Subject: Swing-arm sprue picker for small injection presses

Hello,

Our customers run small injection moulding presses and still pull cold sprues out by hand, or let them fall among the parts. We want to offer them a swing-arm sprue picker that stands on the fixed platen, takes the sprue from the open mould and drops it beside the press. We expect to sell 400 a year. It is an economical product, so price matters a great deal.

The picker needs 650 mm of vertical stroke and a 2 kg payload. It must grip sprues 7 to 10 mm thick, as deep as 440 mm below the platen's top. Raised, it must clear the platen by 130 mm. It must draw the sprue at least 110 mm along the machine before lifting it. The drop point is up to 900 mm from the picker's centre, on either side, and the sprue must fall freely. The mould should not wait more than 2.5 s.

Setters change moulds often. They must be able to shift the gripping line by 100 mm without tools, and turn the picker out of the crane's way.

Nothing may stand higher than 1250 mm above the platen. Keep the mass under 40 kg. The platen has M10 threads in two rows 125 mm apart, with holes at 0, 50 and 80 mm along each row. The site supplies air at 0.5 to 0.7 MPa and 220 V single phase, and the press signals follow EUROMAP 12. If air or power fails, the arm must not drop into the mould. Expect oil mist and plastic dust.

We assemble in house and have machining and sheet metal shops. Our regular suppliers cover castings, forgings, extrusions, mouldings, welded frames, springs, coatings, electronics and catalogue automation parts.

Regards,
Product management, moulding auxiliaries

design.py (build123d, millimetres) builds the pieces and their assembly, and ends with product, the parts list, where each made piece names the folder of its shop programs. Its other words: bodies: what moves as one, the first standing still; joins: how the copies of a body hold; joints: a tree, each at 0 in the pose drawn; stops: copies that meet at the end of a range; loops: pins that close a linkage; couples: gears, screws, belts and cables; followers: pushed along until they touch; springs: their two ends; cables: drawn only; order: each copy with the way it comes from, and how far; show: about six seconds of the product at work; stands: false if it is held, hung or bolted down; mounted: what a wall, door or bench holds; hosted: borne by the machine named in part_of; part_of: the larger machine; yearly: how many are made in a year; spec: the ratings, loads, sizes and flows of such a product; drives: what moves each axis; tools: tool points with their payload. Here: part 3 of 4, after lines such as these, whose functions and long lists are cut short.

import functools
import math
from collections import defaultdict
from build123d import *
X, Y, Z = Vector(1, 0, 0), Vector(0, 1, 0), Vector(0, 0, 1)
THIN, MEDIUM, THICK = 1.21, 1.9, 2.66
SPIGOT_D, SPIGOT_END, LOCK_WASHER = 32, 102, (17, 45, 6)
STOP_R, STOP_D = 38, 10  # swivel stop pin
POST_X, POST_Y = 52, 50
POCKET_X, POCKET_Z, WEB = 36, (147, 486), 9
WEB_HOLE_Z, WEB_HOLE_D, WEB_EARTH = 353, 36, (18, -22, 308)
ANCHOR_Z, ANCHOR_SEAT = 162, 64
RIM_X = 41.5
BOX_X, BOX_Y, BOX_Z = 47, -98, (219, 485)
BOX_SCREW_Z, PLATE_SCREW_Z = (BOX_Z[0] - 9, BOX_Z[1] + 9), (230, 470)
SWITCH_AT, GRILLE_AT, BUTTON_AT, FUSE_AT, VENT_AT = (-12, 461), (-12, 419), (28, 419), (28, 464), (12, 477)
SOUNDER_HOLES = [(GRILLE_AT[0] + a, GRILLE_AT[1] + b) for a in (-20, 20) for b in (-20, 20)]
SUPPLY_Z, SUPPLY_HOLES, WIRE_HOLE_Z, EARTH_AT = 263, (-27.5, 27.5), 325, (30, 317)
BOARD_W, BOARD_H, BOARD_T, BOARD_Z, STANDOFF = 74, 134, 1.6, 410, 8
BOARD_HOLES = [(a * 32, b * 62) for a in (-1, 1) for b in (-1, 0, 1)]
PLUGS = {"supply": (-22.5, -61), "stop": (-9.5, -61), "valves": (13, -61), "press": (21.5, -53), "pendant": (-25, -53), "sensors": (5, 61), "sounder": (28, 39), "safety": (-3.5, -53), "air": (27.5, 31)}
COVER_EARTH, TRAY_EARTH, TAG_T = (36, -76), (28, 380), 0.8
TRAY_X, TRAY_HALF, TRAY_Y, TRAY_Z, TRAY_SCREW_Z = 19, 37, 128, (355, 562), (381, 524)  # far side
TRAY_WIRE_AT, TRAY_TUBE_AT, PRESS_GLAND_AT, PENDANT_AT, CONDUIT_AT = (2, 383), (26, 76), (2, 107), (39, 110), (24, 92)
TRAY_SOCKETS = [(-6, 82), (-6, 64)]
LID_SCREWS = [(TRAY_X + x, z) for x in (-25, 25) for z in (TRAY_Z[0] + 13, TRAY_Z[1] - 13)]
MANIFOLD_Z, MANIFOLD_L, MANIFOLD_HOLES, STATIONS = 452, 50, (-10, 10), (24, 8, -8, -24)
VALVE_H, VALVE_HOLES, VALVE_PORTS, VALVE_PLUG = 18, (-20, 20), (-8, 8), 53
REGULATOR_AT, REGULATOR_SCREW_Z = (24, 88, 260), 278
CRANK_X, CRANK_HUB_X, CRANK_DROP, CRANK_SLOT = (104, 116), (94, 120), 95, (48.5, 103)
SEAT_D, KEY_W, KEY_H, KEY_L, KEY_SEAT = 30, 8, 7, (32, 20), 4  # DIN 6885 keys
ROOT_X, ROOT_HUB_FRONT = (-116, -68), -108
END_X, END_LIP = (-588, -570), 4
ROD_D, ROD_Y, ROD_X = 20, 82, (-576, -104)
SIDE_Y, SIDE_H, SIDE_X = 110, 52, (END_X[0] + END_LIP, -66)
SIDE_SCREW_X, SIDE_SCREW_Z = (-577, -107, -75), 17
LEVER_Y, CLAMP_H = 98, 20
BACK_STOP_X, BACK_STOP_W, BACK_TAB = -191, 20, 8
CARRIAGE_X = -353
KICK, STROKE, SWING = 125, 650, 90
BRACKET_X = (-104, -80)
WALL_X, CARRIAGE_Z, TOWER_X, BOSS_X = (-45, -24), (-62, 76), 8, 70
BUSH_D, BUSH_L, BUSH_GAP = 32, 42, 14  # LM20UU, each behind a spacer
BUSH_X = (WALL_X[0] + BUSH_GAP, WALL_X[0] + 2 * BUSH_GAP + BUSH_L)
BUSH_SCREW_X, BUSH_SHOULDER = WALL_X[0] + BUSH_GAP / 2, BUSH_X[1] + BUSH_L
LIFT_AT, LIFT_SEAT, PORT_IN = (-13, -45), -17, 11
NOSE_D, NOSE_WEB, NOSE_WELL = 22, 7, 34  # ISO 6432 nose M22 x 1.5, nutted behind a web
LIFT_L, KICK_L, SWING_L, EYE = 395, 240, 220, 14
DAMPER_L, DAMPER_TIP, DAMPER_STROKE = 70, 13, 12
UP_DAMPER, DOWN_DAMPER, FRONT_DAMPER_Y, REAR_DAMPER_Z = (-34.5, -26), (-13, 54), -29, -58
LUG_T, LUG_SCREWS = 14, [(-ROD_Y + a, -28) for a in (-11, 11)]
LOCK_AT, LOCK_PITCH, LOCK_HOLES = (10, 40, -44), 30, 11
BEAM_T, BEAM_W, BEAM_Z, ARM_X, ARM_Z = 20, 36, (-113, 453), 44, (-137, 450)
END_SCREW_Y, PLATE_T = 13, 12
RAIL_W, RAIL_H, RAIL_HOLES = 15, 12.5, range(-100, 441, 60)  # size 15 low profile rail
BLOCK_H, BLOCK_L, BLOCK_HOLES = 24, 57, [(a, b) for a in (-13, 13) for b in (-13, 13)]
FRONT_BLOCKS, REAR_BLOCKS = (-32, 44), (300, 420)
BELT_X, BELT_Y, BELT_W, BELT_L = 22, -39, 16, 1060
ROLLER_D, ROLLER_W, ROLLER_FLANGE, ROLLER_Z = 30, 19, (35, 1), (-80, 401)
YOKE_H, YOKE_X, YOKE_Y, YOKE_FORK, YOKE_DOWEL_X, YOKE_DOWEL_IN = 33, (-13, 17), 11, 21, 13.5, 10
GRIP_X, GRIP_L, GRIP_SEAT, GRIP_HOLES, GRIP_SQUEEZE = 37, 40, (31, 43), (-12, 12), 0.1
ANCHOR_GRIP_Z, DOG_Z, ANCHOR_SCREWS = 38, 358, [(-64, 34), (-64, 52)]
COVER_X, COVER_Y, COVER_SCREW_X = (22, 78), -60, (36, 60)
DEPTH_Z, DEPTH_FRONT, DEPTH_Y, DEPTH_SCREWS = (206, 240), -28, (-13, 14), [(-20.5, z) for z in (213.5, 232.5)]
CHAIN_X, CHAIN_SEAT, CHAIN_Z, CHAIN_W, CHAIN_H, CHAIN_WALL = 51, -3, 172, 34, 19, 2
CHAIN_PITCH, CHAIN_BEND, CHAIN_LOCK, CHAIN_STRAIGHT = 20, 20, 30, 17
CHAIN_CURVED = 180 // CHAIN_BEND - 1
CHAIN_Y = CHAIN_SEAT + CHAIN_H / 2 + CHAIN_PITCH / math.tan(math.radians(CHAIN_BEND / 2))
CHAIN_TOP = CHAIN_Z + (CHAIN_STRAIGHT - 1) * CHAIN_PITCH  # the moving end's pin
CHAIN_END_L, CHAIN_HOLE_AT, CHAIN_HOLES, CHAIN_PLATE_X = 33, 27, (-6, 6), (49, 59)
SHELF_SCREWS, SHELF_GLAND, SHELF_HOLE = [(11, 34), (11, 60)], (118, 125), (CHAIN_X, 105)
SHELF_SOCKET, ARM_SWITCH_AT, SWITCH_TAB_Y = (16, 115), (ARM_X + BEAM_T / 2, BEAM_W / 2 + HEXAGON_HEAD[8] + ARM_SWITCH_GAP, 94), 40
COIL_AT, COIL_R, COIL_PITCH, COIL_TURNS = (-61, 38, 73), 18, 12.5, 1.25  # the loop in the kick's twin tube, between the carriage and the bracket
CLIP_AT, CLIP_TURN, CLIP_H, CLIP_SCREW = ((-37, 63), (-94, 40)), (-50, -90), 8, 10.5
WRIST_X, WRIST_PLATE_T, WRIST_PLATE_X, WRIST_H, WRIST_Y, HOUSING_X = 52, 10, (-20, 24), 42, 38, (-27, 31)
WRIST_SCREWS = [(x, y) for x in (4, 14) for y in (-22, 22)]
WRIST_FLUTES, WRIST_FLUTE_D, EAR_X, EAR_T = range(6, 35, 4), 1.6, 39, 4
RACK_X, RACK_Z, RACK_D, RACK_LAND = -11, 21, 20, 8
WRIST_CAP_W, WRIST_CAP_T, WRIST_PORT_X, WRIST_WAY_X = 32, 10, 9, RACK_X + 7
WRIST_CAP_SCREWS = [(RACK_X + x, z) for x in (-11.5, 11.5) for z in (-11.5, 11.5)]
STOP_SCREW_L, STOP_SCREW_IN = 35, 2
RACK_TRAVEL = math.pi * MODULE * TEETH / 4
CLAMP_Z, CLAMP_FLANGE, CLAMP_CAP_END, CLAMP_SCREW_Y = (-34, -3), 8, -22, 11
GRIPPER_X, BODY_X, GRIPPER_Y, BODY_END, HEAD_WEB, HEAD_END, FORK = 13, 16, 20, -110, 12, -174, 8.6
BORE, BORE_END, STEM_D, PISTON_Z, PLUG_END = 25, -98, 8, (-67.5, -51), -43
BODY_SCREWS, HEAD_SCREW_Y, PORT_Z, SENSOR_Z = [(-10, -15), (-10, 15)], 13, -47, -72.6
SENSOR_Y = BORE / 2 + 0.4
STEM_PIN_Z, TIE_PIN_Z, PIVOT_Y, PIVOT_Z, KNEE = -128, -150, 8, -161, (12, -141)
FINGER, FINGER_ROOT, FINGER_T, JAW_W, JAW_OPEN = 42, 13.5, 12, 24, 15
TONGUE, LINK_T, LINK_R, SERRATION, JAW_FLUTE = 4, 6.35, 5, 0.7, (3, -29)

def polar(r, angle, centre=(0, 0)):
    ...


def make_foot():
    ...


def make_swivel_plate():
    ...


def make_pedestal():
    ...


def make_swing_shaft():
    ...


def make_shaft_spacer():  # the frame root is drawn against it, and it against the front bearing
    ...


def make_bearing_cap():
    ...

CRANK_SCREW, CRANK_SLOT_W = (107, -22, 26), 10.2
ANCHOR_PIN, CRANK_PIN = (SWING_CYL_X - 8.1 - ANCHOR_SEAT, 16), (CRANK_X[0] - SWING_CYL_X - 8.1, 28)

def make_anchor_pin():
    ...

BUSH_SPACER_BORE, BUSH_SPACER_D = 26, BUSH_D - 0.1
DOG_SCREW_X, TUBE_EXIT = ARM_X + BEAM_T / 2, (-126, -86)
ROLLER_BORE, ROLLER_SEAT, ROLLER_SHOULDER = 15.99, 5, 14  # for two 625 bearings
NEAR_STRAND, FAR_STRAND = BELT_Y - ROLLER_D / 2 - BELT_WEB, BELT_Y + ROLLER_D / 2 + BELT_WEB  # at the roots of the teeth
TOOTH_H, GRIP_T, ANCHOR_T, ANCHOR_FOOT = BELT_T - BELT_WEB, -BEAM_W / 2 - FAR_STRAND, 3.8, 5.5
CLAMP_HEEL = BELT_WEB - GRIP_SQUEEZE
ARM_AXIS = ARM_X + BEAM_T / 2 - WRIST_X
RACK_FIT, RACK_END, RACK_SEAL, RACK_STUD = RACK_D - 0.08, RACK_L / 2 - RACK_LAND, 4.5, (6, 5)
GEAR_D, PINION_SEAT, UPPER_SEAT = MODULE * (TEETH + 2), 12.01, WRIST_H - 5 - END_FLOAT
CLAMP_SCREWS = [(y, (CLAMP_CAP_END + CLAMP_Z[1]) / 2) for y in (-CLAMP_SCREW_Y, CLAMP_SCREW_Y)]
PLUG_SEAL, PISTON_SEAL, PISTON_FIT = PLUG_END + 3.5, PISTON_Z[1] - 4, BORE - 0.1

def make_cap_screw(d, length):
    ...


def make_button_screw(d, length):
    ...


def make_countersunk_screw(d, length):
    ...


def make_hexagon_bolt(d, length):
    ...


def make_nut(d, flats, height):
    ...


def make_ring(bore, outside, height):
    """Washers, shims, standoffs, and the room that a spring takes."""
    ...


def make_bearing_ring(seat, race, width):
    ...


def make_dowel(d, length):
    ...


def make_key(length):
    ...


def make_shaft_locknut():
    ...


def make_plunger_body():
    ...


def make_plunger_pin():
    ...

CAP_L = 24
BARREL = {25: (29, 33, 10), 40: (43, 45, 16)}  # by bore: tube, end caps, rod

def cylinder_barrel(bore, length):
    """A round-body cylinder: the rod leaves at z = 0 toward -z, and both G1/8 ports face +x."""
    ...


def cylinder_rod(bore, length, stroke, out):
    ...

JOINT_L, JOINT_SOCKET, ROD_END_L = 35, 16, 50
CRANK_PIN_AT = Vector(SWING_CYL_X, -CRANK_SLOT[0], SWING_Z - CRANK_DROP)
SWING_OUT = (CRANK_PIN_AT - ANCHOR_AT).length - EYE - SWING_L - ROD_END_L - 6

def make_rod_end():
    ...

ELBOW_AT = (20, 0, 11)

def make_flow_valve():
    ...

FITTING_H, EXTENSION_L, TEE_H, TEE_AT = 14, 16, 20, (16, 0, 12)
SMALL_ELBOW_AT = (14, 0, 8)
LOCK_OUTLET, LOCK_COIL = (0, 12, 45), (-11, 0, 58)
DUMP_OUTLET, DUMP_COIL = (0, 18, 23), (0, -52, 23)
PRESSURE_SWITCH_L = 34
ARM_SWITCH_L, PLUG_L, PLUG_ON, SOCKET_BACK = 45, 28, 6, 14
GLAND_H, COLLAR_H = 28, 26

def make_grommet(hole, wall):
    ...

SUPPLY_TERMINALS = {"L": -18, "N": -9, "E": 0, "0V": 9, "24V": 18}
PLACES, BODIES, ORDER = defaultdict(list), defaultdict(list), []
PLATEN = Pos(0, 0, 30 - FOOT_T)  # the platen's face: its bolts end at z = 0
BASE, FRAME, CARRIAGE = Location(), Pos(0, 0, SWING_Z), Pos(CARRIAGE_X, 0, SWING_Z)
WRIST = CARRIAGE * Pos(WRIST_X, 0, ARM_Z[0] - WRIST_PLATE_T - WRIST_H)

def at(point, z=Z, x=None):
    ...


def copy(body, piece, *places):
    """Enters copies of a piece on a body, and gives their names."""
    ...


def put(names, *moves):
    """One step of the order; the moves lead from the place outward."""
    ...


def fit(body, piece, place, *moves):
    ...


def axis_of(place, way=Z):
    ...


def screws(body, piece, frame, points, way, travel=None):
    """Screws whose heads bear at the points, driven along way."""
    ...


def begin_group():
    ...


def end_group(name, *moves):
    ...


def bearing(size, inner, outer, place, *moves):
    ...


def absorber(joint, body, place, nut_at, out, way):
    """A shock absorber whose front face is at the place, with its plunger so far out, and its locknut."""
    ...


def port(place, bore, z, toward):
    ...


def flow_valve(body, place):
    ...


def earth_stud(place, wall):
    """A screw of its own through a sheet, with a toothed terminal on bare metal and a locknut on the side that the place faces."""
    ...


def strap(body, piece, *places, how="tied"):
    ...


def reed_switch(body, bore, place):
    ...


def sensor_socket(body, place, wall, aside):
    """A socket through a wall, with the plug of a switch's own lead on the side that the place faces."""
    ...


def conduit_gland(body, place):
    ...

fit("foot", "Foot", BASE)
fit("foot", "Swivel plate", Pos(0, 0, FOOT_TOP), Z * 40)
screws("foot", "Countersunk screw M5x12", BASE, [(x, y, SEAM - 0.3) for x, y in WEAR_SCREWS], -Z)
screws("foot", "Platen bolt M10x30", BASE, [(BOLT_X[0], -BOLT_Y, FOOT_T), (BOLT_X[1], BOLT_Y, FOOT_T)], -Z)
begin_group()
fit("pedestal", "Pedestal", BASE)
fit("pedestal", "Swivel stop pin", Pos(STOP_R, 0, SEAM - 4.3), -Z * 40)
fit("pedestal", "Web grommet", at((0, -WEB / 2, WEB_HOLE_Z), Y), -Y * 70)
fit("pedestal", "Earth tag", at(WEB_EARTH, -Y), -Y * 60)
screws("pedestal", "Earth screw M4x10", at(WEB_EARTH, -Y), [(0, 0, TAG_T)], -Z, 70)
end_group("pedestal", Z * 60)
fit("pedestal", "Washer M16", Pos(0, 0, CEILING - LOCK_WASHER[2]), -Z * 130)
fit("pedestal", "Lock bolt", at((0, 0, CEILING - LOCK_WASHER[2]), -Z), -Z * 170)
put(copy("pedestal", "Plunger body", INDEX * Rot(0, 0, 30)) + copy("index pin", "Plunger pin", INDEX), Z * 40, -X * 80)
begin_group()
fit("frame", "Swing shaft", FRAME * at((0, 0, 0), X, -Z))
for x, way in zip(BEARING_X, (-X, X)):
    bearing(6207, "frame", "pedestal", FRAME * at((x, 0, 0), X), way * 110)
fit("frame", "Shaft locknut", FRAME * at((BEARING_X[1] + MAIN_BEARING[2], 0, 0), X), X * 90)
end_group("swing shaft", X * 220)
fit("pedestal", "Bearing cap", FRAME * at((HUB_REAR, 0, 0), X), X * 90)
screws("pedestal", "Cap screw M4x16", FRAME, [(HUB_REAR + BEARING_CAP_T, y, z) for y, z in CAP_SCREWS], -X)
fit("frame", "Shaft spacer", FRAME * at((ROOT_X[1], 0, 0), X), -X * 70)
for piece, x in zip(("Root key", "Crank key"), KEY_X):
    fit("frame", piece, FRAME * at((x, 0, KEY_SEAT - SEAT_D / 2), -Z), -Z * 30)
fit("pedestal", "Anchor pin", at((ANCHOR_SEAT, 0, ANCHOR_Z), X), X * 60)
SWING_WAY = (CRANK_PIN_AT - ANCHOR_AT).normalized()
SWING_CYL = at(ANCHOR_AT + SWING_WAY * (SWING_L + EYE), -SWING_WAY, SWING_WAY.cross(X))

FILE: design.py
SWING_PORTS = port(SWING_CYL, 40, PORT_IN, Z), port(SWING_CYL, 40, SWING_L - PORT_IN, -Z)
CRANK_STUD = at((CRANK_X[0], CRANK_PIN_AT.Y, CRANK_PIN_AT.Z), -X)
begin_group()
put(copy("swing barrel", "Swing cylinder", SWING_CYL) + copy("swing rod", "Swing cylinder rod", SWING_CYL))
fit("swing rod", "Rod nut M12", SWING_CYL * Pos(0, 0, -SWING_OUT - 6), SWING_WAY * 40)
fit("swing rod", "Rod end", SWING_CYL * Pos(0, 0, -SWING_OUT - 6 - ROD_END_L), SWING_WAY * 40)
for place in SWING_PORTS:
    flow_valve("swing barrel", place)
SWING_SWITCHES = [SWING_CYL * Pos(0, 0, z) * Rot(0, 0, 25) for z in (CAP_L + 16, SWING_L - CAP_L - 16)]
for place in SWING_SWITCHES:
    reed_switch("swing barrel", 40, place)
fit("frame", "Crank pin", CRANK_STUD, X * 50)
fit("frame", "E clip", CRANK_STUD * Pos(0, 0, CRANK_PIN[0] + 16.3), -Y * 40)
fit("frame", "Swing crank", FRAME, X * 60)
fit("frame", "Washer M10", CRANK_STUD * at((0, 0, CRANK_X[0] - CRANK_X[1]), -Z), X * 30)
fit("frame", "Locknut M10", CRANK_STUD * at((0, 0, CRANK_X[0] - CRANK_X[1] - 2), -Z), X * 30)
end_group("swing drive", X * 80)
screws("frame", "Cap screw M8x45", FRAME, [CRANK_SCREW], Y)
fit("pedestal", "E clip", at((ANCHOR_SEAT + ANCHOR_PIN[0] + 16.3, 0, ANCHOR_Z), X), -Y * 60)

# Kick frame and carriage
begin_group()
fit("frame", "Frame root", FRAME)
put(copy("frame", "Guide rod", *[FRAME * at((ROD_X[0], y, 0), X) for y in (-ROD_Y, ROD_Y)]), -X * 40)
screws("frame", "Cap screw M8x40", FRAME, [(ROD_X[1] + 24, y, 0) for y in (-ROD_Y, ROD_Y)], -X)
end_group("rods", -X * 80)
fit("frame", "Washer M12", FRAME * at((ROOT_HUB_FRONT, 0, 0), -X), -X * 30)
screws("frame", "Cap screw M12x25", FRAME, [(ROOT_HUB_FRONT - 5, 0, 0)], X)
fit("back stop", "Back stop", FRAME * Pos(BACK_STOP_X, 0, 0), -X * 420)
fit("back stop", "Clamp lever", FRAME * Pos(BACK_STOP_X - BACK_STOP_W / 2, -LEVER_Y, CLAMP_H) * Rot(0, 0, 80), Z * 60)

begin_group()
fit("carriage", "Carriage", CARRIAGE)
for x in reversed(BUSH_X):
    for piece, start in (("Ball bushing", x), ("Bushing spacer", x - BUSH_GAP)):
        put(copy("carriage", piece, *[CARRIAGE * at((start, y, 0), X) for y in (-ROD_Y, ROD_Y)]), -X * 130)
screws("carriage", "Set screw M5x6", CARRIAGE, [(BUSH_SCREW_X, y, BUSH_SPACER_D / 2 + 6) for y in (-ROD_Y, ROD_Y)], -Z)
fit("carriage", "Absorber lug", CARRIAGE * Pos(BOSS_X, 0, 0), X * 30)
screws("carriage", "Cap screw M5x25", CARRIAGE, [(BOSS_X + LUG_T, y, z) for y, z in LUG_SCREWS], -X)
REAR_FACE = ROOT_X[0] - BACK_TAB - KICK - CARRIAGE_X - DAMPER_TIP
UP_FACE, DOWN_FACE = BEAM_Z[0] + DAMPER_TIP, BEAM_Z[1] - PLATE_T - STROKE / 2 - DAMPER_TIP
absorber("rear absorber", "carriage", CARRIAGE * at((REAR_FACE, -ROD_Y, REAR_DAMPER_Z), X), BOSS_X + LUG_T - REAR_FACE, DAMPER_STROKE, 1)
absorber("up absorber", "carriage", CARRIAGE * at((*UP_DAMPER, UP_FACE), -Z), UP_FACE - CARRIAGE_Z[0], 0, 1)
absorber("down absorber", "carriage", CARRIAGE * at((*DOWN_DAMPER, DOWN_FACE)), CARRIAGE_Z[1] - DOWN_FACE, DAMPER_STROKE, 1)
LOCK = CARRIAGE * at(LOCK_AT, Y)
put(copy("carriage", "Lock cylinder", LOCK) + copy("lock pin", "Lock pin", LOCK), Y * 100)
LIFT_CYL = CARRIAGE * at((*LIFT_AT, LIFT_SEAT), Z, -X)
LIFT_PORTS = port(LIFT_CYL, 25, PORT_IN, Z) * Pos(0, 0, EXTENSION_L), port(LIFT_CYL, 25, LIFT_L - PORT_IN, -Z)
LIFT_SWITCH = LIFT_CYL * Pos(0, 0, LIFT_L - CAP_L - 14) * Rot(0, 0, -40)
put(copy("carriage", "Vertical cylinder", LIFT_CYL) + copy("stage", "Vertical cylinder rod", LIFT_CYL), Z * 190)
fit("carriage", "Port extension", LIFT_PORTS[0] * Pos(0, 0, -EXTENSION_L), -X * 50)
fit("carriage", "Nose nut", LIFT_CYL * at((0, 0, -NOSE_WEB), -Z), -Z * 100)
for place in LIFT_PORTS:
    flow_valve("carriage", place)
reed_switch("carriage", 25, LIFT_SWITCH)
strap("carriage", "Cable tie", *[LIFT_CYL * Pos(0, 0, z) for z in (126, 216, 306)])
fit("stage", "Rod nut M10", CARRIAGE * Pos(*LIFT_AT, BEAM_Z[0] + JOINT_L), -Z * 70)
fit("stage", "Floating joint", CARRIAGE * Pos(*LIFT_AT, BEAM_Z[0]), -Z * 70)

# Middle stage and arm
FRONT_RAIL, REAR_RAIL = CARRIAGE * Rot(0, 0, 90), CARRIAGE * Pos(BEAM_T, 0, 0) * Rot(0, 0, -90)
put(copy("carriage", "Rail block", *[FRONT_RAIL * Pos(0, 0, z) for z in FRONT_BLOCKS]), X * 150)
screws("carriage", "Cap screw M4x20", CARRIAGE, [(WALL_X[0] + 6, y, z + dz) for z in FRONT_BLOCKS for y, dz in BLOCK_HOLES], X)
end_group("carriage", -X * 380)
begin_group()
fit("stage", "Stage beam", CARRIAGE)
for place in (FRONT_RAIL, REAR_RAIL):
    fit("stage", "Profile rail", place, axis_of(place, Y) * 30)
    screws("stage", "Cap screw M3x12", place, [(0, RAIL_H - 5, z) for z in RAIL_HOLES], -Y)
fit("depth stop", "Depth stop", CARRIAGE, Y * 40)
fit("depth stop", "Stop jaw", CARRIAGE, -Y * 40)
screws("depth stop", "Hexagon bolt M6x20", CARRIAGE, [(x, DEPTH_Y[0], z) for x, z in DEPTH_SCREWS], Y)  # a spanner reaches their heads from the front, past the cylinder
end_group("stage", Z * 520)
begin_group()
for roller, z in zip(("lower roller", "upper roller"), ROLLER_Z):
    fit(roller, "Belt roller", CARRIAGE * at((BELT_X - ROLLER_W / 2, BELT_Y, z), X), X * 40)
strap("stage", "Timing belt", CARRIAGE * Pos(BELT_X, BELT_Y, 0), how="threaded")  # laid slack over the flanges; its weld lies just under the anchor, where it neither carries the arm nor meets a roller
for roller, z, way, dowel in (("lower roller", ROLLER_Z[0], -Z, "Yoke dowel 4x20"), ("upper roller", ROLLER_Z[1], Z, "Yoke dowel 4x40")):
    place, yoke = CARRIAGE * at((BELT_X - ROLLER_W / 2, BELT_Y, z), X), CARRIAGE * at((BELT_X, BELT_Y, z), way)
    for s, shim, side in ((0, -0.5, -X), (ROLLER_W - ROLLER_SEAT, ROLLER_W, X)):
        bearing(625, "stage", roller, place * Pos(0, 0, s), side * 30)
        fit("stage", "Shim", place * Pos(0, 0, shim), side * 30)
    fit("stage", "Roller yoke", yoke, way * 50)
    fit("stage", dowel, yoke * Pos(YOKE_DOWEL_X, 0, YOKE_H - YOKE_DOWEL_IN), way * 30)
    fit("stage", "Roller pin", place * Pos(0, 0, ROLLER_W / 2 + YOKE_X[0]), X * 50)
    screws("stage", "Set screw M4x8", yoke, [(YOKE_DOWEL_X, -10.5, 0)], Y)
end_group("belt", Z * 600)
fit("carriage", "Belt anchor", CARRIAGE * Pos(0, 0, ANCHOR_GRIP_Z), X * 80)
screws("carriage", "Cap screw M4x12", CARRIAGE, [(TOWER_X + ANCHOR_FOOT, y, z) for y, z in ANCHOR_SCREWS], -X)
fit("carriage", "Belt clamp", CARRIAGE * Pos(0, NEAR_STRAND + CLAMP_HEEL, ANCHOR_GRIP_Z) * Rot(180, 0, 0), Y * 5, X * 60)
screws("carriage", "Countersunk screw M4x10", CARRIAGE, [(GRIP_X, NEAR_STRAND - ANCHOR_T, ANCHOR_GRIP_Z + z) for z in GRIP_HOLES], Y)
begin_group()
fit("arm", "Arm", CARRIAGE)
put(copy("arm", "Rail block", *[REAR_RAIL * Pos(0, 0, z) for z in REAR_BLOCKS]), -X * 30)
screws("arm", "Cap screw M4x20", CARRIAGE, [(ARM_X + BEAM_T - 5, y, z + dz) for z in REAR_BLOCKS for y, dz in BLOCK_HOLES], -X)
end_group("arm", Z * 630)
fit("arm", "Belt dog", CARRIAGE * Pos(0, 0, DOG_Z), X * 70)
screws("arm", "Cap screw M4x12", CARRIAGE, [(DOG_SCREW_X, FAR_STRAND, DOG_Z + z) for z in GRIP_HOLES], Y)
fit("arm", "Belt clamp", CARRIAGE * Pos(0, FAR_STRAND - CLAMP_HEEL, DOG_Z), -Y * 5, X * 70)
screws("arm", "Countersunk screw M4x10", CARRIAGE, [(GRIP_X, -BEAM_W / 2, DOG_Z + z) for z in GRIP_HOLES], -Y)
screws("arm", "Hexagon bolt M8x10", CARRIAGE, [(ARM_SWITCH_AT[0], BEAM_W / 2, ARM_SWITCH_AT[2])], -Y)  # the arm switch sees its head
for piece, z, way, tension in (("Bottom plate", BEAM_Z[0] - PLATE_T, -Z, "Cap screw M6x25"), ("Top plate", BEAM_Z[1] + PLATE_T, Z, "Tension screw M6x40")):
    fit("stage", piece, CARRIAGE * Pos(0, 0, min(z, BEAM_Z[1])), way * 30, -X * 120)
    screws("stage", "Cap screw M5x25", CARRIAGE, [(BEAM_T / 2, y, z) for y in (-END_SCREW_Y, END_SCREW_Y)], -way)
    if way == Z:
        put(copy("stage", "Nut M6", CARRIAGE * at((BELT_X, BELT_Y, BEAM_Z[1]), -Z), CARRIAGE * Pos(BELT_X, BELT_Y, ROLLER_Z[1] + YOKE_H)), -Y * 50)
    screws("stage", tension, CARRIAGE, [(BELT_X, BELT_Y, z)], -way)
fit("stage", "Joint nut M10", CARRIAGE * at((*LIFT_AT, BEAM_Z[0] - PLATE_T), -Z), -Z * 30)
fit("stage", "Arm cover", CARRIAGE, Z * 620)
screws("stage", "Button screw M5x10", CARRIAGE, [(x, COVER_Y - THIN, z) for x in COVER_SCREW_X for z in (BEAM_Z[0] - PLATE_T / 2, BEAM_Z[1] + PLATE_T / 2)], Y)

# Kick drive, end plate and side beams
KICK_CYL = CARRIAGE * at((BRACKET_X[0], 0, 0), -X, Z)
KICK_PORTS = port(KICK_CYL, 25, PORT_IN, Y), port(KICK_CYL, 25, KICK_L - PORT_IN, -Z)
begin_group()
fit("kick bracket", "Kick bracket", CARRIAGE)
put(copy("kick bracket", "Kick cylinder", KICK_CYL) + copy("carriage", "Kick cylinder rod", KICK_CYL), -X * 100)
fit("kick bracket", "Nose nut", KICK_CYL * at((0, 0, -NOSE_WEB), -Z), X * 60)
absorber("front absorber", "kick bracket", CARRIAGE * at((WALL_X[0] - DAMPER_TIP, FRONT_DAMPER_Y, 0), X), BRACKET_X[1] - WALL_X[0] + DAMPER_TIP, 0, 1)
fit("carriage", "Rod nut M10", CARRIAGE * at((WALL_X[0] - JOINT_L, 0, 0), -X), X * 40)
fit("carriage", "Floating joint", CARRIAGE * at((WALL_X[0], 0, 0), -X), X * 40)
for place in KICK_PORTS:
    flow_valve("kick bracket", place)
strap("kick bracket", "Cable tie", *[KICK_CYL * Pos(0, 0, z) * Rot(0, 0, 35) for z in (45, 118, 171)])
end_group("kick drive", -X * 230)
put(copy("kick bracket", "Clamp lever", *[CARRIAGE * Pos(sum(BRACKET_X) / 2, side * LEVER_Y, CLAMP_H) * Rot(0, 0, turn) for side, turn in ((-1, 150), (1, 185))]), Z * 60)
CLIPS = {body: CARRIAGE * Pos(*place, z) * Rot(0, 0, turn) for body, place, z, turn in zip(("carriage", "kick bracket"), CLIP_AT, (CARRIAGE_Z[1], CLAMP_H), CLIP_TURN)}
for body, place in CLIPS.items():
    fit(body, "Tube clip", place, Z * 20)
    screws(body, "Cap screw M4x16", place, [(CLIP_SCREW, 0, CLIP_H)], -Z)
fit("frame", "End plate", FRAME, -X * 15, -Z * 80)
screws("frame", "Cap screw M8x20", FRAME, [(END_X[0] + 8, y, 0) for y in (-ROD_Y, ROD_Y)], X)
for place in (FRAME * Rot(180, 0, 0), FRAME):
    fit("frame", "Side beam", place, axis_of(place, Y) * 40)
    screws("frame", "Cap screw M5x12", place, [(x, SIDE_Y + 3, z) for x in SIDE_SCREW_X for z in (-SIDE_SCREW_Z, SIDE_SCREW_Z)], -Y)

# Wrist
fit("arm", "Wrist plate", WRIST, -Z * 30)
screws("arm", "Cap screw M5x16", WRIST, [(ARM_AXIS, y, WRIST_H + 5.5) for y in (-END_SCREW_Y, END_SCREW_Y)], Z)
WRIST_SOCKET = WRIST * at((EAR_X, 0, WRIST_H + WRIST_PLATE_T - EAR_T), -Z)
sensor_socket("arm", WRIST_SOCKET, EAR_T, X * 40)
RACK_PLACE = WRIST * at((RACK_X, RACK_TRAVEL / 2, RACK_Z), -Y, -X)
WRIST_CAPS = [WRIST * Pos(0, 0, RACK_Z) * Rot(turn, 0, 0) * Pos(0, WRIST_Y, 0) for turn in (180, 0)]
WRIST_PORTS = [place * at((WRIST_PORT_X, WRIST_CAP_T / 2, 0), X, Z * side) for place, side in zip(WRIST_CAPS, (-1, 1))]
begin_group()
fit("arm", "Wrist housing", WRIST)
bearing(6801, "gripper", "arm", WRIST * Pos(0, 0, 3), Z * 60)
fit("rack", "Rack", RACK_PLACE, -Y * 80)
for name, side in (("near", -1), ("far", 1)):  # each piston goes in from its own end, so that no seal crosses the pinion's window
    place = RACK_PLACE * at((0, 0, -side * RACK_END), Z * -side)
    begin_group()
    fit("rack", "Wrist piston", place)
    fit("rack", "Wrist piston seal", place * Pos(0, 0, RACK_SEAL), Y * side * 20)
    end_group(f"{name} wrist piston", Y * side * 40)
fit("gripper", "Wrist pinion", WRIST, Z * 90)
bearing(6801, "gripper", "arm", WRIST * Pos(0, 0, UPPER_SEAT), Z * 30)
for name, place, elbow in zip(("near", "far"), WRIST_CAPS, WRIST_PORTS):
    out = axis_of(place, Y) * 30
    fit("arm", "Cap seal", place * at((RACK_X, -0.6, 0), Y), out)
    fit("arm", "Wrist cap", place, out)
    screws("arm", "Cap screw M3x16", place, [(x, WRIST_CAP_T, z) for x, z in WRIST_CAP_SCREWS], -Y)
    begin_group()
    fit("arm", "Stop screw", place * at((RACK_X, STOP_SCREW_L - STOP_SCREW_IN, 0), Y))
    fit("arm", "Seal nut", place * at((RACK_X, WRIST_CAP_T, 0), Y), -out)
    end_group(f"{name} stop screw", out)
    fit("arm", "Small elbow", elbow, X * 30)
end_group("wrist", -Z * 60)
screws("arm", "Cap screw M4x45", WRIST, [(x, y, 4.5) for x, y in WRIST_SCREWS], Z)

# Gripper
GRIP_PORT, SPRUE_SWITCH = WRIST * at((0, GRIPPER_Y, PORT_Z), Y, Z), WRIST * at((0, SENSOR_Y, SENSOR_Z), Y)
JAW_SIDES = {"far": WRIST, "near": WRIST * Rot(0, 0, 180)}
begin_group()
fit("piston", "Gripper piston", WRIST)
fit("piston", "Piston seal", WRIST * Pos(0, 0, PISTON_SEAL), Z * 30)
fit("gripper", "Gripper spring", WRIST * Pos(0, 0, BORE_END), -Z * 100)
fit("gripper", "Gripper body", WRIST, -Z * 130)
fit("gripper", "Gripper head", WRIST, -Z * 50)
screws("gripper", "Cap screw M4x20", WRIST, [(0, y, BODY_END - HEAD_WEB) for y in (-HEAD_SCREW_Y, HEAD_SCREW_Y)], Z, 80)

for side, place in JAW_SIDES.items():
    begin_group()
    fit(f"{side} jaw", "Jaw", place * Pos(0, PIVOT_Y, PIVOT_Z) * Rot(JAW_OPEN, 0, 0))
    fit(f"{side} jaw", "Link pin", place * at((-8, *KNEE), X), axis_of(place, X) * 30)
    fit(f"{side} link", "Toggle link", place * at((TONGUE / 2 + 0.1, 0, STEM_PIN_Z), X, Vector(0, KNEE[0], KNEE[1] - STEM_PIN_Z)), axis_of(place, X) * 30)
    end_group(f"{side} jaw", -Z * 3.5, axis_of(place, Y) * 50)
    fit("gripper", "Jaw pin", place * at((-GRIPPER_X, PIVOT_Y, PIVOT_Z), X), X * 40)
fit("piston", "Link pin", WRIST * at((-8, 0, STEM_PIN_Z), X), X * 40)
fit("gripper", "Jaw pin", WRIST * at((-GRIPPER_X, 0, TIE_PIN_Z), X), X * 40)  # the third pin ties the fork's cheeks
begin_group()
fit("gripper", "Gripper plug", WRIST)
fit("gripper", "Plug seal", WRIST * Pos(0, 0, PLUG_SEAL), -Z * 20)
end_group("plug", Z * 30)
fit("gripper", "Gripper clamp", WRIST, Z * 30)
screws("gripper", "Cap screw M4x12", WRIST, [(x, y, CLAMP_Z[0] + CLAMP_FLANGE - 4.5) for x, y in BODY_SCREWS], -Z, 45)
fit("gripper", "Small elbow", GRIP_PORT, Y * 30)
fit("gripper", "Sprue switch", SPRUE_SWITCH, Y * 40)
end_group("gripper", -Z * 50)
fit("gripper", "Clamp cap", WRIST, -X * 40)
screws("gripper", "Cap screw M4x20", WRIST, [(4.5 - GRIPPER_X, y, z) for y, z in CLAMP_SCREWS], X)

# Drag chain: link 1 hangs on the carriage, the last on the arm
LINKS = CHAIN_STRAIGHT + CHAIN_CURVED + 1
CHAIN_DRAWN = [0] * CHAIN_STRAIGHT + [CHAIN_BEND] * (CHAIN_CURVED + 1) + [0]


def chain_pins(bends):
    """(y, z, heading) of each pin, for the bend at each."""
    y, z, heading, pins = CHAIN_Y, CHAIN_Z, 0, []
    for bend in bends:
        heading += bend
        pins.append((y, z, heading))
        y, z = polar(CHAIN_PITCH, heading + 90, (y, z))
    return pins


CHAIN = [CARRIAGE * Pos(CHAIN_X, y, z) * Rot(heading, 0, 0) for y, z, heading in chain_pins(CHAIN_DRAWN)]
SHELF_TOP = CARRIAGE_Z[1] + THICK
fit("carriage", "Chain shelf", CARRIAGE, Y * 80)
screws("carriage", "Cap screw M5x12", CARRIAGE, [(x, y, SHELF_TOP) for x, y in SHELF_SCREWS], -Z)
conduit_gland("carriage", CARRIAGE * Pos(*SHELF_GLAND, SHELF_TOP))
fit("carriage", "Conduit nut", CARRIAGE * at((*SHELF_GLAND, CARRIAGE_Z[1]), -Z), -Z * 15, Y * 70)
fit("carriage", "Shelf grommet", CARRIAGE * Pos(*SHELF_HOLE, CARRIAGE_Z[1]), Z * 20)
ARM_SWITCH, STAGE_SOCKET = CARRIAGE * at(ARM_SWITCH_AT, Y), CARRIAGE * at((*SHELF_SOCKET, CARRIAGE_Z[1]), -Z)
sensor_socket("carriage", STAGE_SOCKET, THICK, Y * 80)
TAB_IN = SWITCH_TAB_Y - ARM_SWITCH_AT[1]
fit("carriage", "Sensor nut", ARM_SWITCH * at((0, 0, TAB_IN), -Z), Z * 30)
fit("carriage", "Arm switch", ARM_SWITCH, Y * 25)
fit("carriage", "Sensor nut", ARM_SWITCH * Pos(0, 0, TAB_IN + THICK), Y * 40)
fit("carriage", "Sensor plug", ARM_SWITCH * Pos(0, 0, ARM_SWITCH_L - PLUG_ON), Y * 20)
fit("arm", "Chain plate", CARRIAGE, Z * 40)
for body, place, side in (("carriage", CHAIN[0], -1), ("arm", CHAIN[-1], 1)):
    screws(body, "Clinch nut M4", place, [(s, CHAIN_H / 2 + THICK, side * CHAIN_HOLE_AT) for s in CHAIN_HOLES], -Y, 15)
screws("arm", "Button screw M4x10", CARRIAGE, [(x, -END_SCREW_Y, ARM_Z[1] + THICK) for x in CHAIN_PLATE_X], -Z)
put(copy("carriage", "Chain fixed end", CHAIN[0] * Pos(0, 0, -CHAIN_PITCH)) + copy("arm", "Chain moving end", CHAIN[-1]), Z * 120)
ORDER += [{"put": copy(f"chain {k + 1}", "Chain link", CHAIN[k]), "in_place": "opened"} for k in range(LINKS)]  # the links snap over each other's pins
screws("carriage", "Button screw M4x8", CHAIN[0], [(s, CHAIN_H / 2 - CHAIN_WALL, -CHAIN_HOLE_AT) for s in CHAIN_HOLES], Y, 40)
screws("arm", "Button screw M4x8", CHAIN[-1], [(s, CHAIN_H / 2 - CHAIN_WALL, CHAIN_HOLE_AT) for s in CHAIN_HOLES], Y, 40)

# Control box
PANEL, FRONT = at((0, -POST_Y - MEDIUM, 0), -Y), at((0, BOX_Y, 0), -Y)
EARTHS = {"plate": PANEL * Pos(*EARTH_AT), "cover": Pos(*COVER_EARTH, BOX_Z[0] + THIN), "pedestal": at(WEB_EARTH, -Y), "tray": at((TRAY_EARTH[0], POST_Y + MEDIUM, TRAY_EARTH[1]), Y)}
BOARD = PANEL * Pos(0, BOARD_Z, STANDOFF - MEDIUM)
begin_group()
fit("pedestal", "Mounting plate", BASE)
put(copy("pedestal", "Standoff", *[BOARD * Pos(x, y, -STANDOFF) for x, y in BOARD_HOLES]), Y * 20)
fit("pedestal", "Grommet", PANEL * Pos(0, WIRE_HOLE_Z, -MEDIUM), -Y * 20)
fit("pedestal", "Power supply", PANEL * Pos(0, SUPPLY_Z, 0), -Y * 30)
screws("pedestal", "Button screw M3x6", PANEL, [(0, SUPPLY_Z + s, -MEDIUM) for s in SUPPLY_HOLES], Z)
fit("pedestal", "Relay board", BOARD, -Y * 40)
screws("pedestal", "Button screw M3x6", BOARD, [(x, y, BOARD_T) for x, y in BOARD_HOLES], -Z)
earth_stud(EARTHS["plate"], MEDIUM)
end_group("electrics", -Y * 90)
screws("pedestal", "Button screw M4x10", PANEL, [(x, z, 0) for x in (-RIM_X, RIM_X) for z in PLATE_SCREW_Z], -Z)
begin_group()
fit("pedestal", "Control cover", BASE)
earth_stud(EARTHS["cover"], THIN)
fit("pedestal", "Rocker switch", FRONT * Pos(*SWITCH_AT), -Y * 40)
for piece, nut, place in (("Stop button", "Panel nut M16", BUTTON_AT), ("Fuse holder", "Panel nut M12", FUSE_AT)):
    fit("pedestal", piece, FRONT * Pos(*place), -Y * 40)
    fit("pedestal", nut, FRONT * at((*place, -THIN), -Z), Y * 60)
fit("pedestal", "Sounder", FRONT * Pos(*GRILLE_AT, -THIN), Y * 60)
screws("pedestal", "Button screw M3x6", FRONT, [(x, z, 0) for x, z in SOUNDER_HOLES], -Z)
end_group("control cover", -Y * 90)
screws("pedestal", "Button screw M4x10", BASE, [(x, -POST_Y - THIN, z) for x in (-RIM_X, RIM_X) for z in BOX_SCREW_Z], Y)

# Valve box and filter regulator
MANIFOLD = Pos(TRAY_X, POST_Y + MEDIUM, MANIFOLD_Z)
VALVES = dict(zip(("swing", "grip", "kick", "vertical"), [MANIFOLD * Pos(x, 20, 0) for x in STATIONS]))
OUTLETS = {name: [place * at((0, VALVE_H, z), Y, Z * z) for z in VALVE_PORTS] for name, place in VALVES.items()}
MANIFOLD_PORTS = [MANIFOLD * at((0, 9, side * MANIFOLD_L / 2), Z * side) for side in (-1, 1)]
REGULATOR = Pos(*REGULATOR_AT)
REGULATOR_PORTS = [REGULATOR * at((side * 20, 0, -18), X * side) for side in (1, -1)]
DUMP_PORT, GAUGE_PORT = REGULATOR_PORTS[0] * at(DUMP_OUTLET, Y), REGULATOR * at((0, -20, -18), -Y)
SWING_SOCKETS = [at((*place, TRAY_Z[0]), -Z) for place in TRAY_SOCKETS]
begin_group()
fit("pedestal", "Manifold", MANIFOLD)
for piece, place in zip(("Straight fitting 6", "Solenoid valve"), MANIFOLD_PORTS):
    fit("pedestal", piece, place, axis_of(place) * 25)
for place in VALVES.values():
    fit("pedestal", "Double solenoid valve", place, Y * 30)
screws("pedestal", "Cap screw M3x25", MANIFOLD, [(x, 20 + VALVE_H, z) for x in STATIONS for z in VALVE_HOLES], -Y)
for name, places in OUTLETS.items():
    for piece, place in zip({"swing": ["Tee fitting"] * 2, "grip": ["Port plug", "Straight fitting 4"]}.get(name, ["Straight fitting 6"] * 2), places):
        fit("pedestal", piece, place, Y * 30)
fit("pedestal", "Valve tray", BASE, -Y * 100)
screws("pedestal", "Clinch nut M4", BASE, [(x, TRAY_Y - MEDIUM, z) for x, z in LID_SCREWS], Y, 10)
screws("pedestal", "Button screw M4x8", MANIFOLD, [(x, -MEDIUM, 0) for x in MANIFOLD_HOLES], Y)
earth_stud(EARTHS["tray"], MEDIUM)
fit("pedestal", "Grommet", at((TRAY_WIRE_AT[0], POST_Y, TRAY_WIRE_AT[1]), Y), -Y * 20)
fit("pedestal", "Grommet", Pos(*TRAY_TUBE_AT, TRAY_Z[0]), -Z * 20)
conduit_gland("pedestal", Pos(*CONDUIT_AT, TRAY_Z[1]))
fit("pedestal", "Conduit nut", at((*CONDUIT_AT, TRAY_Z[1] - MEDIUM), -Z), -Z * 30, Y * 70)
for piece, nut, place in (("Cable gland", "Panel nut M20", PRESS_GLAND_AT), ("Pendant socket", "Panel nut M16", PENDANT_AT)):
    fit("pedestal", piece, at((*place, TRAY_Z[0]), -Z), -Z * 30)
    fit("pedestal", nut, Pos(*place, TRAY_Z[0] + MEDIUM), Z * 25, Y * 50)
for place in SWING_SOCKETS:
    sensor_socket("pedestal", place, MEDIUM, -X * 60)
end_group("valves", Y * 130)
screws("pedestal", "Button screw M4x10", BASE, [(x, POST_Y + MEDIUM, z) for x in (-RIM_X, RIM_X) for z in TRAY_SCREW_Z], -Y, 100)
fit("pedestal", "Valve cover", BASE, Y * 120)
screws("pedestal", "Button screw M4x6", BASE, [(x, TRAY_Y + THIN, z) for x, z in LID_SCREWS], -Y)
begin_group()
fit("pedestal", "Filter regulator", REGULATOR)
for piece, place in (("Dump valve", REGULATOR_PORTS[0]), ("Pressure switch", GAUGE_PORT), ("Straight fitting 6", DUMP_PORT), ("Straight fitting 6", REGULATOR_PORTS[1])):
    fit("pedestal", piece, place, axis_of(place) * 25)
fit("pedestal", "Regulator bracket", BASE, Z * 60)
fit("pedestal", "Regulator nut", REGULATOR * Pos(0, 0, MEDIUM), Z * 60)
end_group("regulator", Y * 120)
screws("pedestal", "Button screw M4x10", BASE, [(x, POST_Y + MEDIUM, REGULATOR_SCREW_Z) for x in (-RIM_X, RIM_X)], -Y)


# ---------------------------------------------------------------- tubes and cables

def spot(frame, *point):
    return [round(v, 3) for v in (PLATEN * frame * Pos(*point)).position]


def via(body, frame, point, way):
    return [body, spot(frame, *point), [round(v, 4) for v in axis_of(frame, Vector(way).normalized())]]


def fixed(point, way, frame=BASE):
    return via("pedestal", frame, point, way)


def kicked(point, way):
    return via("carriage", CARRIAGE, point, way)


def cable(d, colour, *through):
    return {"d": d, "finish": f"{colour} plastic", "through": list(through)}


def back_along(points):
    return [[body, point, [-v for v in way]] for body, point, way in reversed(points)]


CONDUIT_END = GLAND_H + COLLAR_H - 8
CONDUIT = [("pedestal", (*CONDUIT_AT, TRAY_Z[1] + CONDUIT_END), Z), ("pedestal", (14, 171, 732), Vector(0.02, 0.9, 0.43)), ("pedestal", (-59, 273, 814), Vector(-0.84, 0.22, 0.49)),
           ("pedestal", (-158, 263, 838), Vector(-0.9, -0.44, -0.02)), ("pedestal", (-231, 192, 800), Vector(-0.3, -0.75, -0.58)),
           ("carriage", (CARRIAGE * Pos(*SHELF_GLAND, SHELF_TOP + CONDUIT_END)).position, -Z)]


def in_conduit(lane):
    """From under the valve box's roof to under the chain shelf, in one of eleven lanes."""
    u, v = polar(8.8, 45 * lane) if lane < 8 else polar(2.5, 120 * lane)
    run = [via(body, BASE, Vector(p) + Y.cross(way).normalized() * u + way.cross(Y.cross(way)).normalized() * v, way) for body, p, way in CONDUIT]
    return [fixed((CONDUIT_AT[0] + u, CONDUIT_AT[1] + v, TRAY_Z[1] - 12), Z), *run, kicked((SHELF_GLAND[0] - u, SHELF_GLAND[1] + v, SHELF_TOP - 10), -Z)]


def in_arm(u, v):
    """From under the shelf through the drag chain and the arm's hollow, and out above the wrist."""
    lane = 5 * u + 2.5 * v
    return [kicked((85, 118 + lane, 48), (-1, -0.2, 0)), kicked((CHAIN_X + lane, SHELF_HOLE[1] + 5, SHELF_TOP - 1), Z), kicked((CHAIN_X + lane, CHAIN_Y - 1, CHAIN_Z - CHAIN_END_L), Z),
            *[via(f"chain {k + 1}", CHAIN[k], (lane, 0, CHAIN_PITCH / 2), Z) for k in range(LINKS)],
            *[via("arm", CARRIAGE, (DOG_SCREW_X + 2.2 * u, y + 2 * v, z), -Z) for y, z in ((3.5, ARM_Z[1] - 2), (0, TUBE_EXIT[1] + 3 * u))],
            via("arm", CARRIAGE, (ARM_X + BEAM_T + 4, 2.4 * v, TUBE_EXIT[1] - 26 + 4 * u), (1, 0, -1))]


def from_valve(name, side):
    """Out of a valve's fitting and up behind the lid."""
    mouth = TEE_H if name == "swing" else FITTING_H
    return [fixed((0, 0, mouth - 2), Z, OUTLETS[name][side]), fixed((6.5 * (1 - side), VALVE_H + 32, VALVE_PORTS[side] + 20), Z, VALVES[name])]


def into(body, place, mouth):
    return via(body, place, (mouth[0] - 2, *mouth[1:]), -X)


def from_plug(name, dx=0):
    return fixed((PLUGS[name][0] + dx, PLUGS[name][1], BOARD_T + 1), Z, BOARD)


def through_web(lane=None):
    """From the control box through the pedestal into the valve box: in one of twelve lanes, or in the middle."""
    u, v = (0, 0) if lane is None else polar(8.6, 30 * lane)
    return [fixed((u, -POST_Y - 8, WIRE_HOLE_Z + v), Y), fixed((u, 0, WEB_HOLE_Z + v), (0, 1, 0.5)), fixed((TRAY_WIRE_AT[0] + u, POST_Y + 1, TRAY_WIRE_AT[1] + v), Y)]


def kick_coil(dx):
    """One tube of the twin loop, from the clip on the carriage to the clip on the kick bracket."""
    (x, *centre), quarters = COIL_AT, round(4 * COIL_TURNS)
    lead = -COIL_PITCH / (2 * math.pi * COIL_R)
    turns = [via("carriage" if k < quarters / 2 else "kick bracket", CARRIAGE, (x + dx - COIL_PITCH * k / 4, *polar(COIL_R, 90 * (k + 1), centre)), (lead, *polar(1, 90 * (k + 2))))
             for k in range(quarters + 1)]
    first, last = ([via(body, place, (dx, y, 3), -Y) for y in (5, -5)] for body, place in CLIPS.items())
    return [*first, *turns, *last]


def round_tower(z):
    """Round the carriage's far corner on to its front face."""
    return [kicked((-32, 85, z), -X), kicked((-51, 66, z), -Y)]


def earth(name, way):
    """At the rim of a ring terminal, arriving along way."""
    return fixed(Vector(way).normalized() * -4 + Z, way, EARTHS[name])


def board_to_tray(name, lane, dx=0):
    x, y = PLUGS[name]
    over = [fixed((x + dx, s, 19), -Y, BOARD) for s in (y - 16, -58)] if y > 0 else []
    return [from_plug(name, dx), *over, *through_web(lane)]


def to_socket(body, place):
    return via(body, place, (0, 0, 1 - SOCKET_BACK), Z)


def from_socket(body, place):
    return via(body, place, (0, 0, 3 + PLUG_L), Z)


def under_tray(lane):
    return fixed((*polar(6, 72 * lane, TRAY_TUBE_AT), TRAY_Z[0] + 1), -Z)


def terminal(name):
    return fixed((SUPPLY_TERMINALS[name], SUPPLY_Z + 35, 18), -Y, PANEL)


def behind(place, dx, dy, depth, way):
    return fixed((place[0] + dx, place[1] + dy, -depth), way, FRONT)


def down_wall(side, height, end):
    """Down a side wall of the control box, so far off the mounting plate."""
    return [fixed((side * (BOX_X - 4), z, height), -Y, PANEL) for z in (440, end)]


SHEATH = fixed((*PRESS_GLAND_AT, TRAY_Z[0] + 10), -Z)
MAINS_END = fixed((0, WIRE_HOLE_Z, 34), -Z, PANEL)
RISER = [fixed((-6, 82, 384), (-0.2, 1, 0)), fixed((-13, 100, 404), Z), fixed((-12, 102, 505), Z)]
TIE = BARREL[25][0] / 2 + 3
PAIR = ("red", -1.25), ("black", 1.25)
LOOM_END = fixed((TRAY_X, 96, 379), (0, 1, 0.2))
CABLES = [
    cable(34, "black", *[via(body, BASE, p, way) for body, p, way in CONDUIT]),
    # air supply
    cable(6, "black", fixed((0, 0, 12), Z, DUMP_PORT), *back_along([under_tray(0)]), fixed((0, 0, 12), -Z, MANIFOLD_PORTS[0])),
    # swing
    cable(6, "black", *back_along([into("pedestal", OUTLETS["swing"][0], TEE_AT)]), fixed((36, 97, 393), (-0.3, -0.4, -1)), under_tray(2), fixed((48, 66, 326), (1, -0.3, -0.4)), fixed((80, 36, 310), -Y),
          into("swing barrel", SWING_PORTS[0], ELBOW_AT)),
    cable(6, "black", *back_along([into("pedestal", OUTLETS["swing"][1], TEE_AT)]), fixed((4, 54, 44), -X, MANIFOLD), *[fixed((-15, 56, z), -Z, MANIFOLD) for z in (24, -20)],
          fixed((11, 97, 391), (0.3, -0.7, -1)), under_tray(3), fixed((46, 60, 320), (1, -0.1, -0.7)), fixed((80, 44, 270), (0, -0.3, -1)), into("swing barrel", SWING_PORTS[1], ELBOW_AT)),
    # kick
    cable(6, "black", *from_valve("kick", 0), *in_conduit(0), kicked((80, 112, 40), (-1, -0.2, 0)), kicked((4, 94, 66), (-1, -0.5, 0.6)), *kick_coil(3), into("kick bracket", KICK_PORTS[0], ELBOW_AT)),
    cable(6, "black", *from_valve("kick", 1), *in_conduit(2), kicked((80, 119, 40), (-1, -0.2, 0)), kicked((1, 100, 66), (-1, -0.5, 0.6)), *kick_coil(-3),
          *[via("kick bracket", KICK_CYL, (*polar(TIE, 35), z), Z) for z in (44, 172)], into("kick bracket", KICK_PORTS[1], ELBOW_AT)),
    # vertical
    cable(6, "black", *from_valve("vertical", 0), *in_conduit(4), kicked((80, 105, 44), (-1, -0.3, 0)), *round_tower(56),
          kicked((-54, -22, 39), (0, -1, -0.3)), into("carriage", LIFT_PORTS[0], ELBOW_AT)),
    cable(6, "black", *from_valve("vertical", 1), *in_conduit(6), kicked((80, 98, 44), (-1, -0.3, 0)), *round_tower(66),
          kicked((-51, -14, 50), -Y), kicked((-49, -42, 76), (0.7, -0.2, 1)), *[via("carriage", LIFT_CYL, (TIE, 0, z), Z) for z in (123, 310)], into("carriage", LIFT_PORTS[1], ELBOW_AT)),
    # drop lock
    cable(4, "black", fixed(Vector(LOCK_OUTLET) - Y * 2, Y, MANIFOLD_PORTS[1]), *in_conduit(7), kicked((100, 85, 38), (-0.3, -1, -0.2)),
          kicked((84, 54, -10), (-0.3, 0, -1)), via("carriage", LOCK, (16, 0, 17), -X)),
    # wrist, teed off the swing valve: the air that hangs the arm plumb enters the near cap, and holds the wrist at 0
    *[cable(4, "black", *from_valve("swing", k), *in_conduit(1 + 2 * k), *in_arm(1, side), via("arm", WRIST, (33, side * 22, 63), (0, side, -0.3)), via("arm", WRIST, (25, side * 42, 53), (-0.8, side * 0.3, -0.8)),
            into("arm", WRIST_PORTS[k], SMALL_ELBOW_AT)) for k, side in enumerate((-1, 1))],
    # gripper and its sprue switch, with slack for the wrist's turn
    cable(4, "black", *from_valve("grip", 1), *in_conduit(5), *in_arm(-1, -1), via("arm", WRIST, (38, 20, 44), (0, 0.4, -1)), via("arm", WRIST, (26, 36, 0), (-0.8, 0.5, -0.5)),
          via("arm", WRIST, (6, 54, -2), (-1, 0.5, 0.3)), via("arm", WRIST, (-18, 40, -5), (0.1, -1, -0.5)), into("gripper", GRIP_PORT, SMALL_ELBOW_AT)),
    cable(3, "black", *board_to_tray("sensors", 4, -11), *RISER, *in_conduit(8), *in_arm(-1, 1), to_socket("arm", WRIST_SOCKET)),
    cable(3, "#3d3d24", from_socket("arm", WRIST_SOCKET), via("arm", WRIST, (36, 26, -8), (-0.3, 1, 0)), via("arm", WRIST, (10, 60, 0), (-1, 0.4, 0)), via("arm", WRIST, (-8, 64, -20), -Z),
          via("gripper", WRIST, (0, 51.5, SENSOR_Z + 11), (0, -0.3, -1)), via("gripper", SPRUE_SWITCH, (0, 0, 24.5), -Z)),
    # arm up, stage up, swung out and swung in
    cable(3, "black", *board_to_tray("sensors", 2, -4), *RISER, *in_conduit(10), kicked((85, 108, 54), (-1, -0.3, 0)), kicked((CHAIN_X + 3, SHELF_HOLE[1], SHELF_TOP - 1), Z),
          via("carriage", ARM_SWITCH, (0, 0, ARM_SWITCH_L - PLUG_ON + PLUG_L - 1), -Z)),
    cable(3, "black", *board_to_tray("sensors", 3, 2), *RISER, *in_conduit(9), kicked((85, 114, 54), (-1, -0.3, 0)), kicked((CHAIN_X - 7, SHELF_HOLE[1], SHELF_TOP - 1), Z),
          kicked((30, SHELF_SOCKET[1] - 5, 104), (-1, 0.3, 0)), to_socket("carriage", STAGE_SOCKET)),
    cable(3, "black", from_socket("carriage", STAGE_SOCKET), kicked((4, 108, 31), (-1, -0.6, 0)), kicked((-12, 97, 52), (-0.4, -0.4, 1)), *round_tower(73),
          kicked((-50, -8, 60), -Y), kicked((-50, -31, 80), (0.3, -0.1, 1)), *[via("carriage", LIFT_SWITCH, (TIE + 4, 0, z), Z) for z in (-235, -45)], via("carriage", LIFT_SWITCH, (TIE, 0, -11), Z)),
    *[cable(3, "black", *board_to_tray("sensors", 5 + k, 7 + 5 * k), to_socket("pedestal", place)) for k, place in enumerate(SWING_SOCKETS)],
    *[cable(3, "black", from_socket("pedestal", SWING_SOCKETS[k]), fixed((24, 62 - 4 * k, 308), (1, -0.1, 0)), fixed((72, 36, 300 - 30 * k), (0, -1, -2 * k)),
            via("swing barrel", place, (BARREL[40][0] / 2 + 3, 0, 11 - 22 * k), Z * (2 * k - 1))) for k, place in enumerate(SWING_SWITCHES)],
    # the valve loom of ten cores, and its two wires to each coil
    cable(5, "grey", *board_to_tray("valves", 9), fixed((7, 74, 377), (0.8, 1, 0)), LOOM_END),
    *[cable(1.5, colour, LOOM_END, *[fixed((-7, y + dx, s), Z, place) for y, s in ((46, -40), (36, 30)) if z > 0], fixed((dx, VALVE_H + 4, z), (0, -1, 0.5 * (z > 0)), place))
      for place in VALVES.values() for z in (-VALVE_PLUG, VALVE_PLUG) for colour, dx in PAIR],
    *[cable(1.5, colour, LOOM_END, fixed((-13, 118 + dx, 412), Z), fixed((-13, 98 + dx, 512), (0, -0.3, 1)), fixed(Vector(LOCK_COIL) + Z * dx, X, MANIFOLD_PORTS[1])) for colour, dx in PAIR],
    # dump valve and pressure switch, down the pedestal's far pocket
    *[cable(1.5, colour, *board_to_tray("air", 10 + dx / 6, dx - 3.75)[:-1], fixed((8 + dx, 24, 325), -Z), fixed((8 + dx, 30, 200), (0, 0.3, -1)), fixed((50, 76, 172 + dx), (1, 0.8, 0)),
            fixed(Vector(DUMP_COIL) - Z * dx, Y, REGULATOR_PORTS[0])) for colour, dx in PAIR],
    *[cable(1.5, colour, *board_to_tray("air", 8 + dx / 6, dx + 3.75)[:-1], fixed((dx, 24, 325), -Z), fixed((22 + dx, 18, 260), -Z), fixed((dx, 0, PRESSURE_SWITCH_L), -Z, GAUGE_PORT))
      for colour, dx in PAIR],
    # press cable: nine signal cores, eight safety cores, and its mains cores in a sheath of their own as far as the control box; the pendant's socket
    cable(13, "black", SHEATH, fixed((*PRESS_GLAND_AT, TRAY_Z[0] - 28), -Z)),
    *[cable(5, "grey", *board_to_tray(name, lane), fixed((x, 88, 385), Y), SHEATH) for name, lane, x in (("press", 7, 6), ("safety", 11, 0))],
    cable(5.5, "black", MAINS_END, *through_web(), fixed((3, 88, 385), Y), SHEATH),
    cable(4, "grey", *board_to_tray("pendant", 1), fixed((24, 88, 384), (0.7, 1, 0)), fixed((*PENDANT_AT, TRAY_Z[0] + 14), -Z)),
    # mains: live by fuse and switch, neutral by the switch's second pole; along the walls, apart from the 24 V wires
    cable(2, "brown", behind(FUSE_AT, 0, -3, 24, -Y), *down_wall(1, 36, 350), fixed((10, 327, 41), -X, PANEL), MAINS_END),
    cable(2, "brown", behind(FUSE_AT, -4.5, 0, 18, -X), behind(SWITCH_AT, 7.4, 6, 18, -X)),
    cable(2, "brown", behind(SWITCH_AT, 5, -6.4, 19, -Y), fixed((-24, 447, 23), -X, PANEL), *down_wall(-1, 22, 330), terminal("L")),

    cable(2, "blue", behind(SWITCH_AT, -7.4, 6, 19, -X), *down_wall(-1, 36, 350), fixed((-10, 327, 41), X, PANEL), MAINS_END),
    cable(2, "blue", behind(SWITCH_AT, -5, -6.4, 19, -Y), fixed((-28, 448, 27), -X, PANEL), *down_wall(-1, 27, 330), terminal("N")),
    # earth: to the stud on the mounting plate, and from there to supply, cover, pedestal and valve tray
    cable(2, "green", *back_along([earth("plate", X)]), fixed((19, 320, 26), Z, PANEL), fixed((8, 323, 41), -X, PANEL), MAINS_END),
    cable(2, "green", *back_along([earth("plate", X)]), fixed((12, 310, 19), (-1, -0.6, 0.2), PANEL), terminal("E")),
    cable(2, "green", *back_along([earth("plate", Y)]), fixed((38, 285, 34), -Y, PANEL), fixed((36, 240, 6), -Y, PANEL), earth("cover", -Y)),
    cable(2, "green", *back_along([earth("plate", X)]), fixed((14, 322, 9), -X, PANEL), fixed((5, WIRE_HOLE_Z, -1), -Z, PANEL), earth("pedestal", (1, 0, -0.6))),
    cable(2, "green", *back_along([earth("plate", X)]), fixed((15, 322, 13), (-1, 0.5, 0), PANEL), *through_web(0), fixed((17, POST_Y + 8, 381), X), earth("tray", (1, 0, -0.3))),
    # 24 V, stop button and sounder
    *[cable(2, colour, from_plug("supply", dx), fixed((dx - 14, -74, 18), (0.6, -1, 0), BOARD), terminal(name)) for colour, dx, name in (("red", -1.25, "24V"), ("black", 1.25, "0V"))],
    *[cable(1.5, "red", from_plug("stop", dx), fixed((dx, -48, 19), (1, 1, 0), BOARD), behind(BUTTON_AT, dx, -6, 19, Y)) for dx in (-3.75, -1.25, 1.25, 3.75)],
    *[cable(1.5, colour, from_plug("sounder", dx), behind(GRILLE_AT, 15 + dx, 14.7 - dx, 13, (-1, -0.6, 0))) for colour, dx in PAIR],
]


# ---------------------------------------------------------------- the cycle

@functools.cache
def lowered(halves):
    """The stage's travel, half the arm's, and the chain's joints, once the bend has rolled down by so many halves of a link."""
    whole, part = halves // 2, halves % 2 / 2

    def bends(extra):
        rest = CHAIN_BEND - CHAIN_CURVED * extra
        return [0] * (CHAIN_STRAIGHT - whole - 1) + [rest * part] + [CHAIN_BEND + extra] * CHAIN_CURVED + [rest * (1 - part)] + [0] * (whole + 1)

    low, high = 0, 2
    for _ in range(30):
        extra = (low + high) / 2
        y, z, _ = chain_pins(bends(extra))[-1]
        low, high = (extra, high) if y < CHAIN_SEAT + CHAIN_H / 2 else (low, extra)
    return {"stage": round((CHAIN_TOP - z) / 2, 3), **{f"chain {k}": round(bends(extra)[k] - CHAIN_DRAWN[k], 4) for k in range(1, LINKS + 1)}}


def stroke(start, end, seconds):
    """The arm runs between two depths, given in links of the chain."""
    way = 1 if end > start else -1
    frames = range(2 * start + way, 2 * end + way, way)
    return [{"move": lowered(k), "seconds": round(seconds / len(frames), 3), "steady": True} for k in frames]


def cycle(*steps):
    """Each axis is held where it stands until a step moves it."""
    pose = dict.fromkeys(("swivel", "swing", "reach", "kick", "stage", "wrist", "grip"), 0)
    return [{**step, "move": (pose := pose | step["move"])} for step in steps]


def copies(piece, shape):
    return [place * shape for place in PLACES[piece]]


if __name__ == "__main__":
    assembly = Compound(children=[
        *copies("Foot", make_foot()),  # Foot
        *copies("Swivel plate", make_swivel_plate()),  # Swivel plate
        *copies("Countersunk screw M5x12", make_countersunk_screw(5, 12)),  # Countersunk screw M5x12
        *copies("Platen bolt M10x30", make_cap_screw(10, 30)),  # Platen bolt M10x30
        *copies("Pedestal", make_pedestal()),  # Pedestal
        *copies("Swivel stop pin", make_dowel(STOP_D, 30)),  # Swivel stop pin
        *copies("Web grommet", make_grommet(WEB_HOLE_D, WEB)),  # Web grommet
        *copies("Earth tag", make_ring(4.3, 8.5, TAG_T)),  # Earth tag
        *copies("Earth screw M4x10", make_button_screw(4, 10)),  # Earth screw M4x10
        *copies("Washer M16", make_ring(*LOCK_WASHER)),  # Washer M16
        *copies("Lock bolt", make_hexagon_bolt(16, 45)),  # Lock bolt
        *copies("Plunger body", make_plunger_body()),  # Plunger body
        *copies("Plunger pin", make_plunger_pin()),  # Plunger pin
        *copies("Swing shaft", make_swing_shaft()),  # Swing shaft
        *copies("Bearing 6207 inner ring", make_bearing_ring(35, 47, 17)),  # Bearing 6207 inner ring
        *copies("Bearing 6207 outer ring", make_bearing_ring(72, 47.06, 17)),  # Bearing 6207 outer ring
        *copies("Shaft locknut", make_shaft_locknut()),  # Shaft locknut
        *copies("Bearing cap", make_bearing_cap()),  # Bearing cap
        *copies("Cap screw M4x16", make_cap_screw(4, 16)),  # Cap screw M4x16
        *copies("Shaft spacer", make_shaft_spacer()),  # Shaft spacer
        *copies("Root key", make_key(KEY_L[0])),  # Root key
        *copies("Crank key", make_key(KEY_L[1])),  # Crank key
        *copies("Anchor pin", make_anchor_pin()),  # Anchor pin
        *copies("Swing cylinder", cylinder_barrel(40, SWING_L)),  # Swing cylinder
        *copies("Swing cylinder rod", cylinder_rod(40, SWING_L, 150, SWING_OUT)),  # Swing cylinder rod
        *copies("Rod nut M12", make_nut(12, 18, 6)),  # Rod nut M12
        *copies("Rod end", make_rod_end()),  # Rod end
        *copies("Flow valve", make_flow_valve()),  # Flow valve
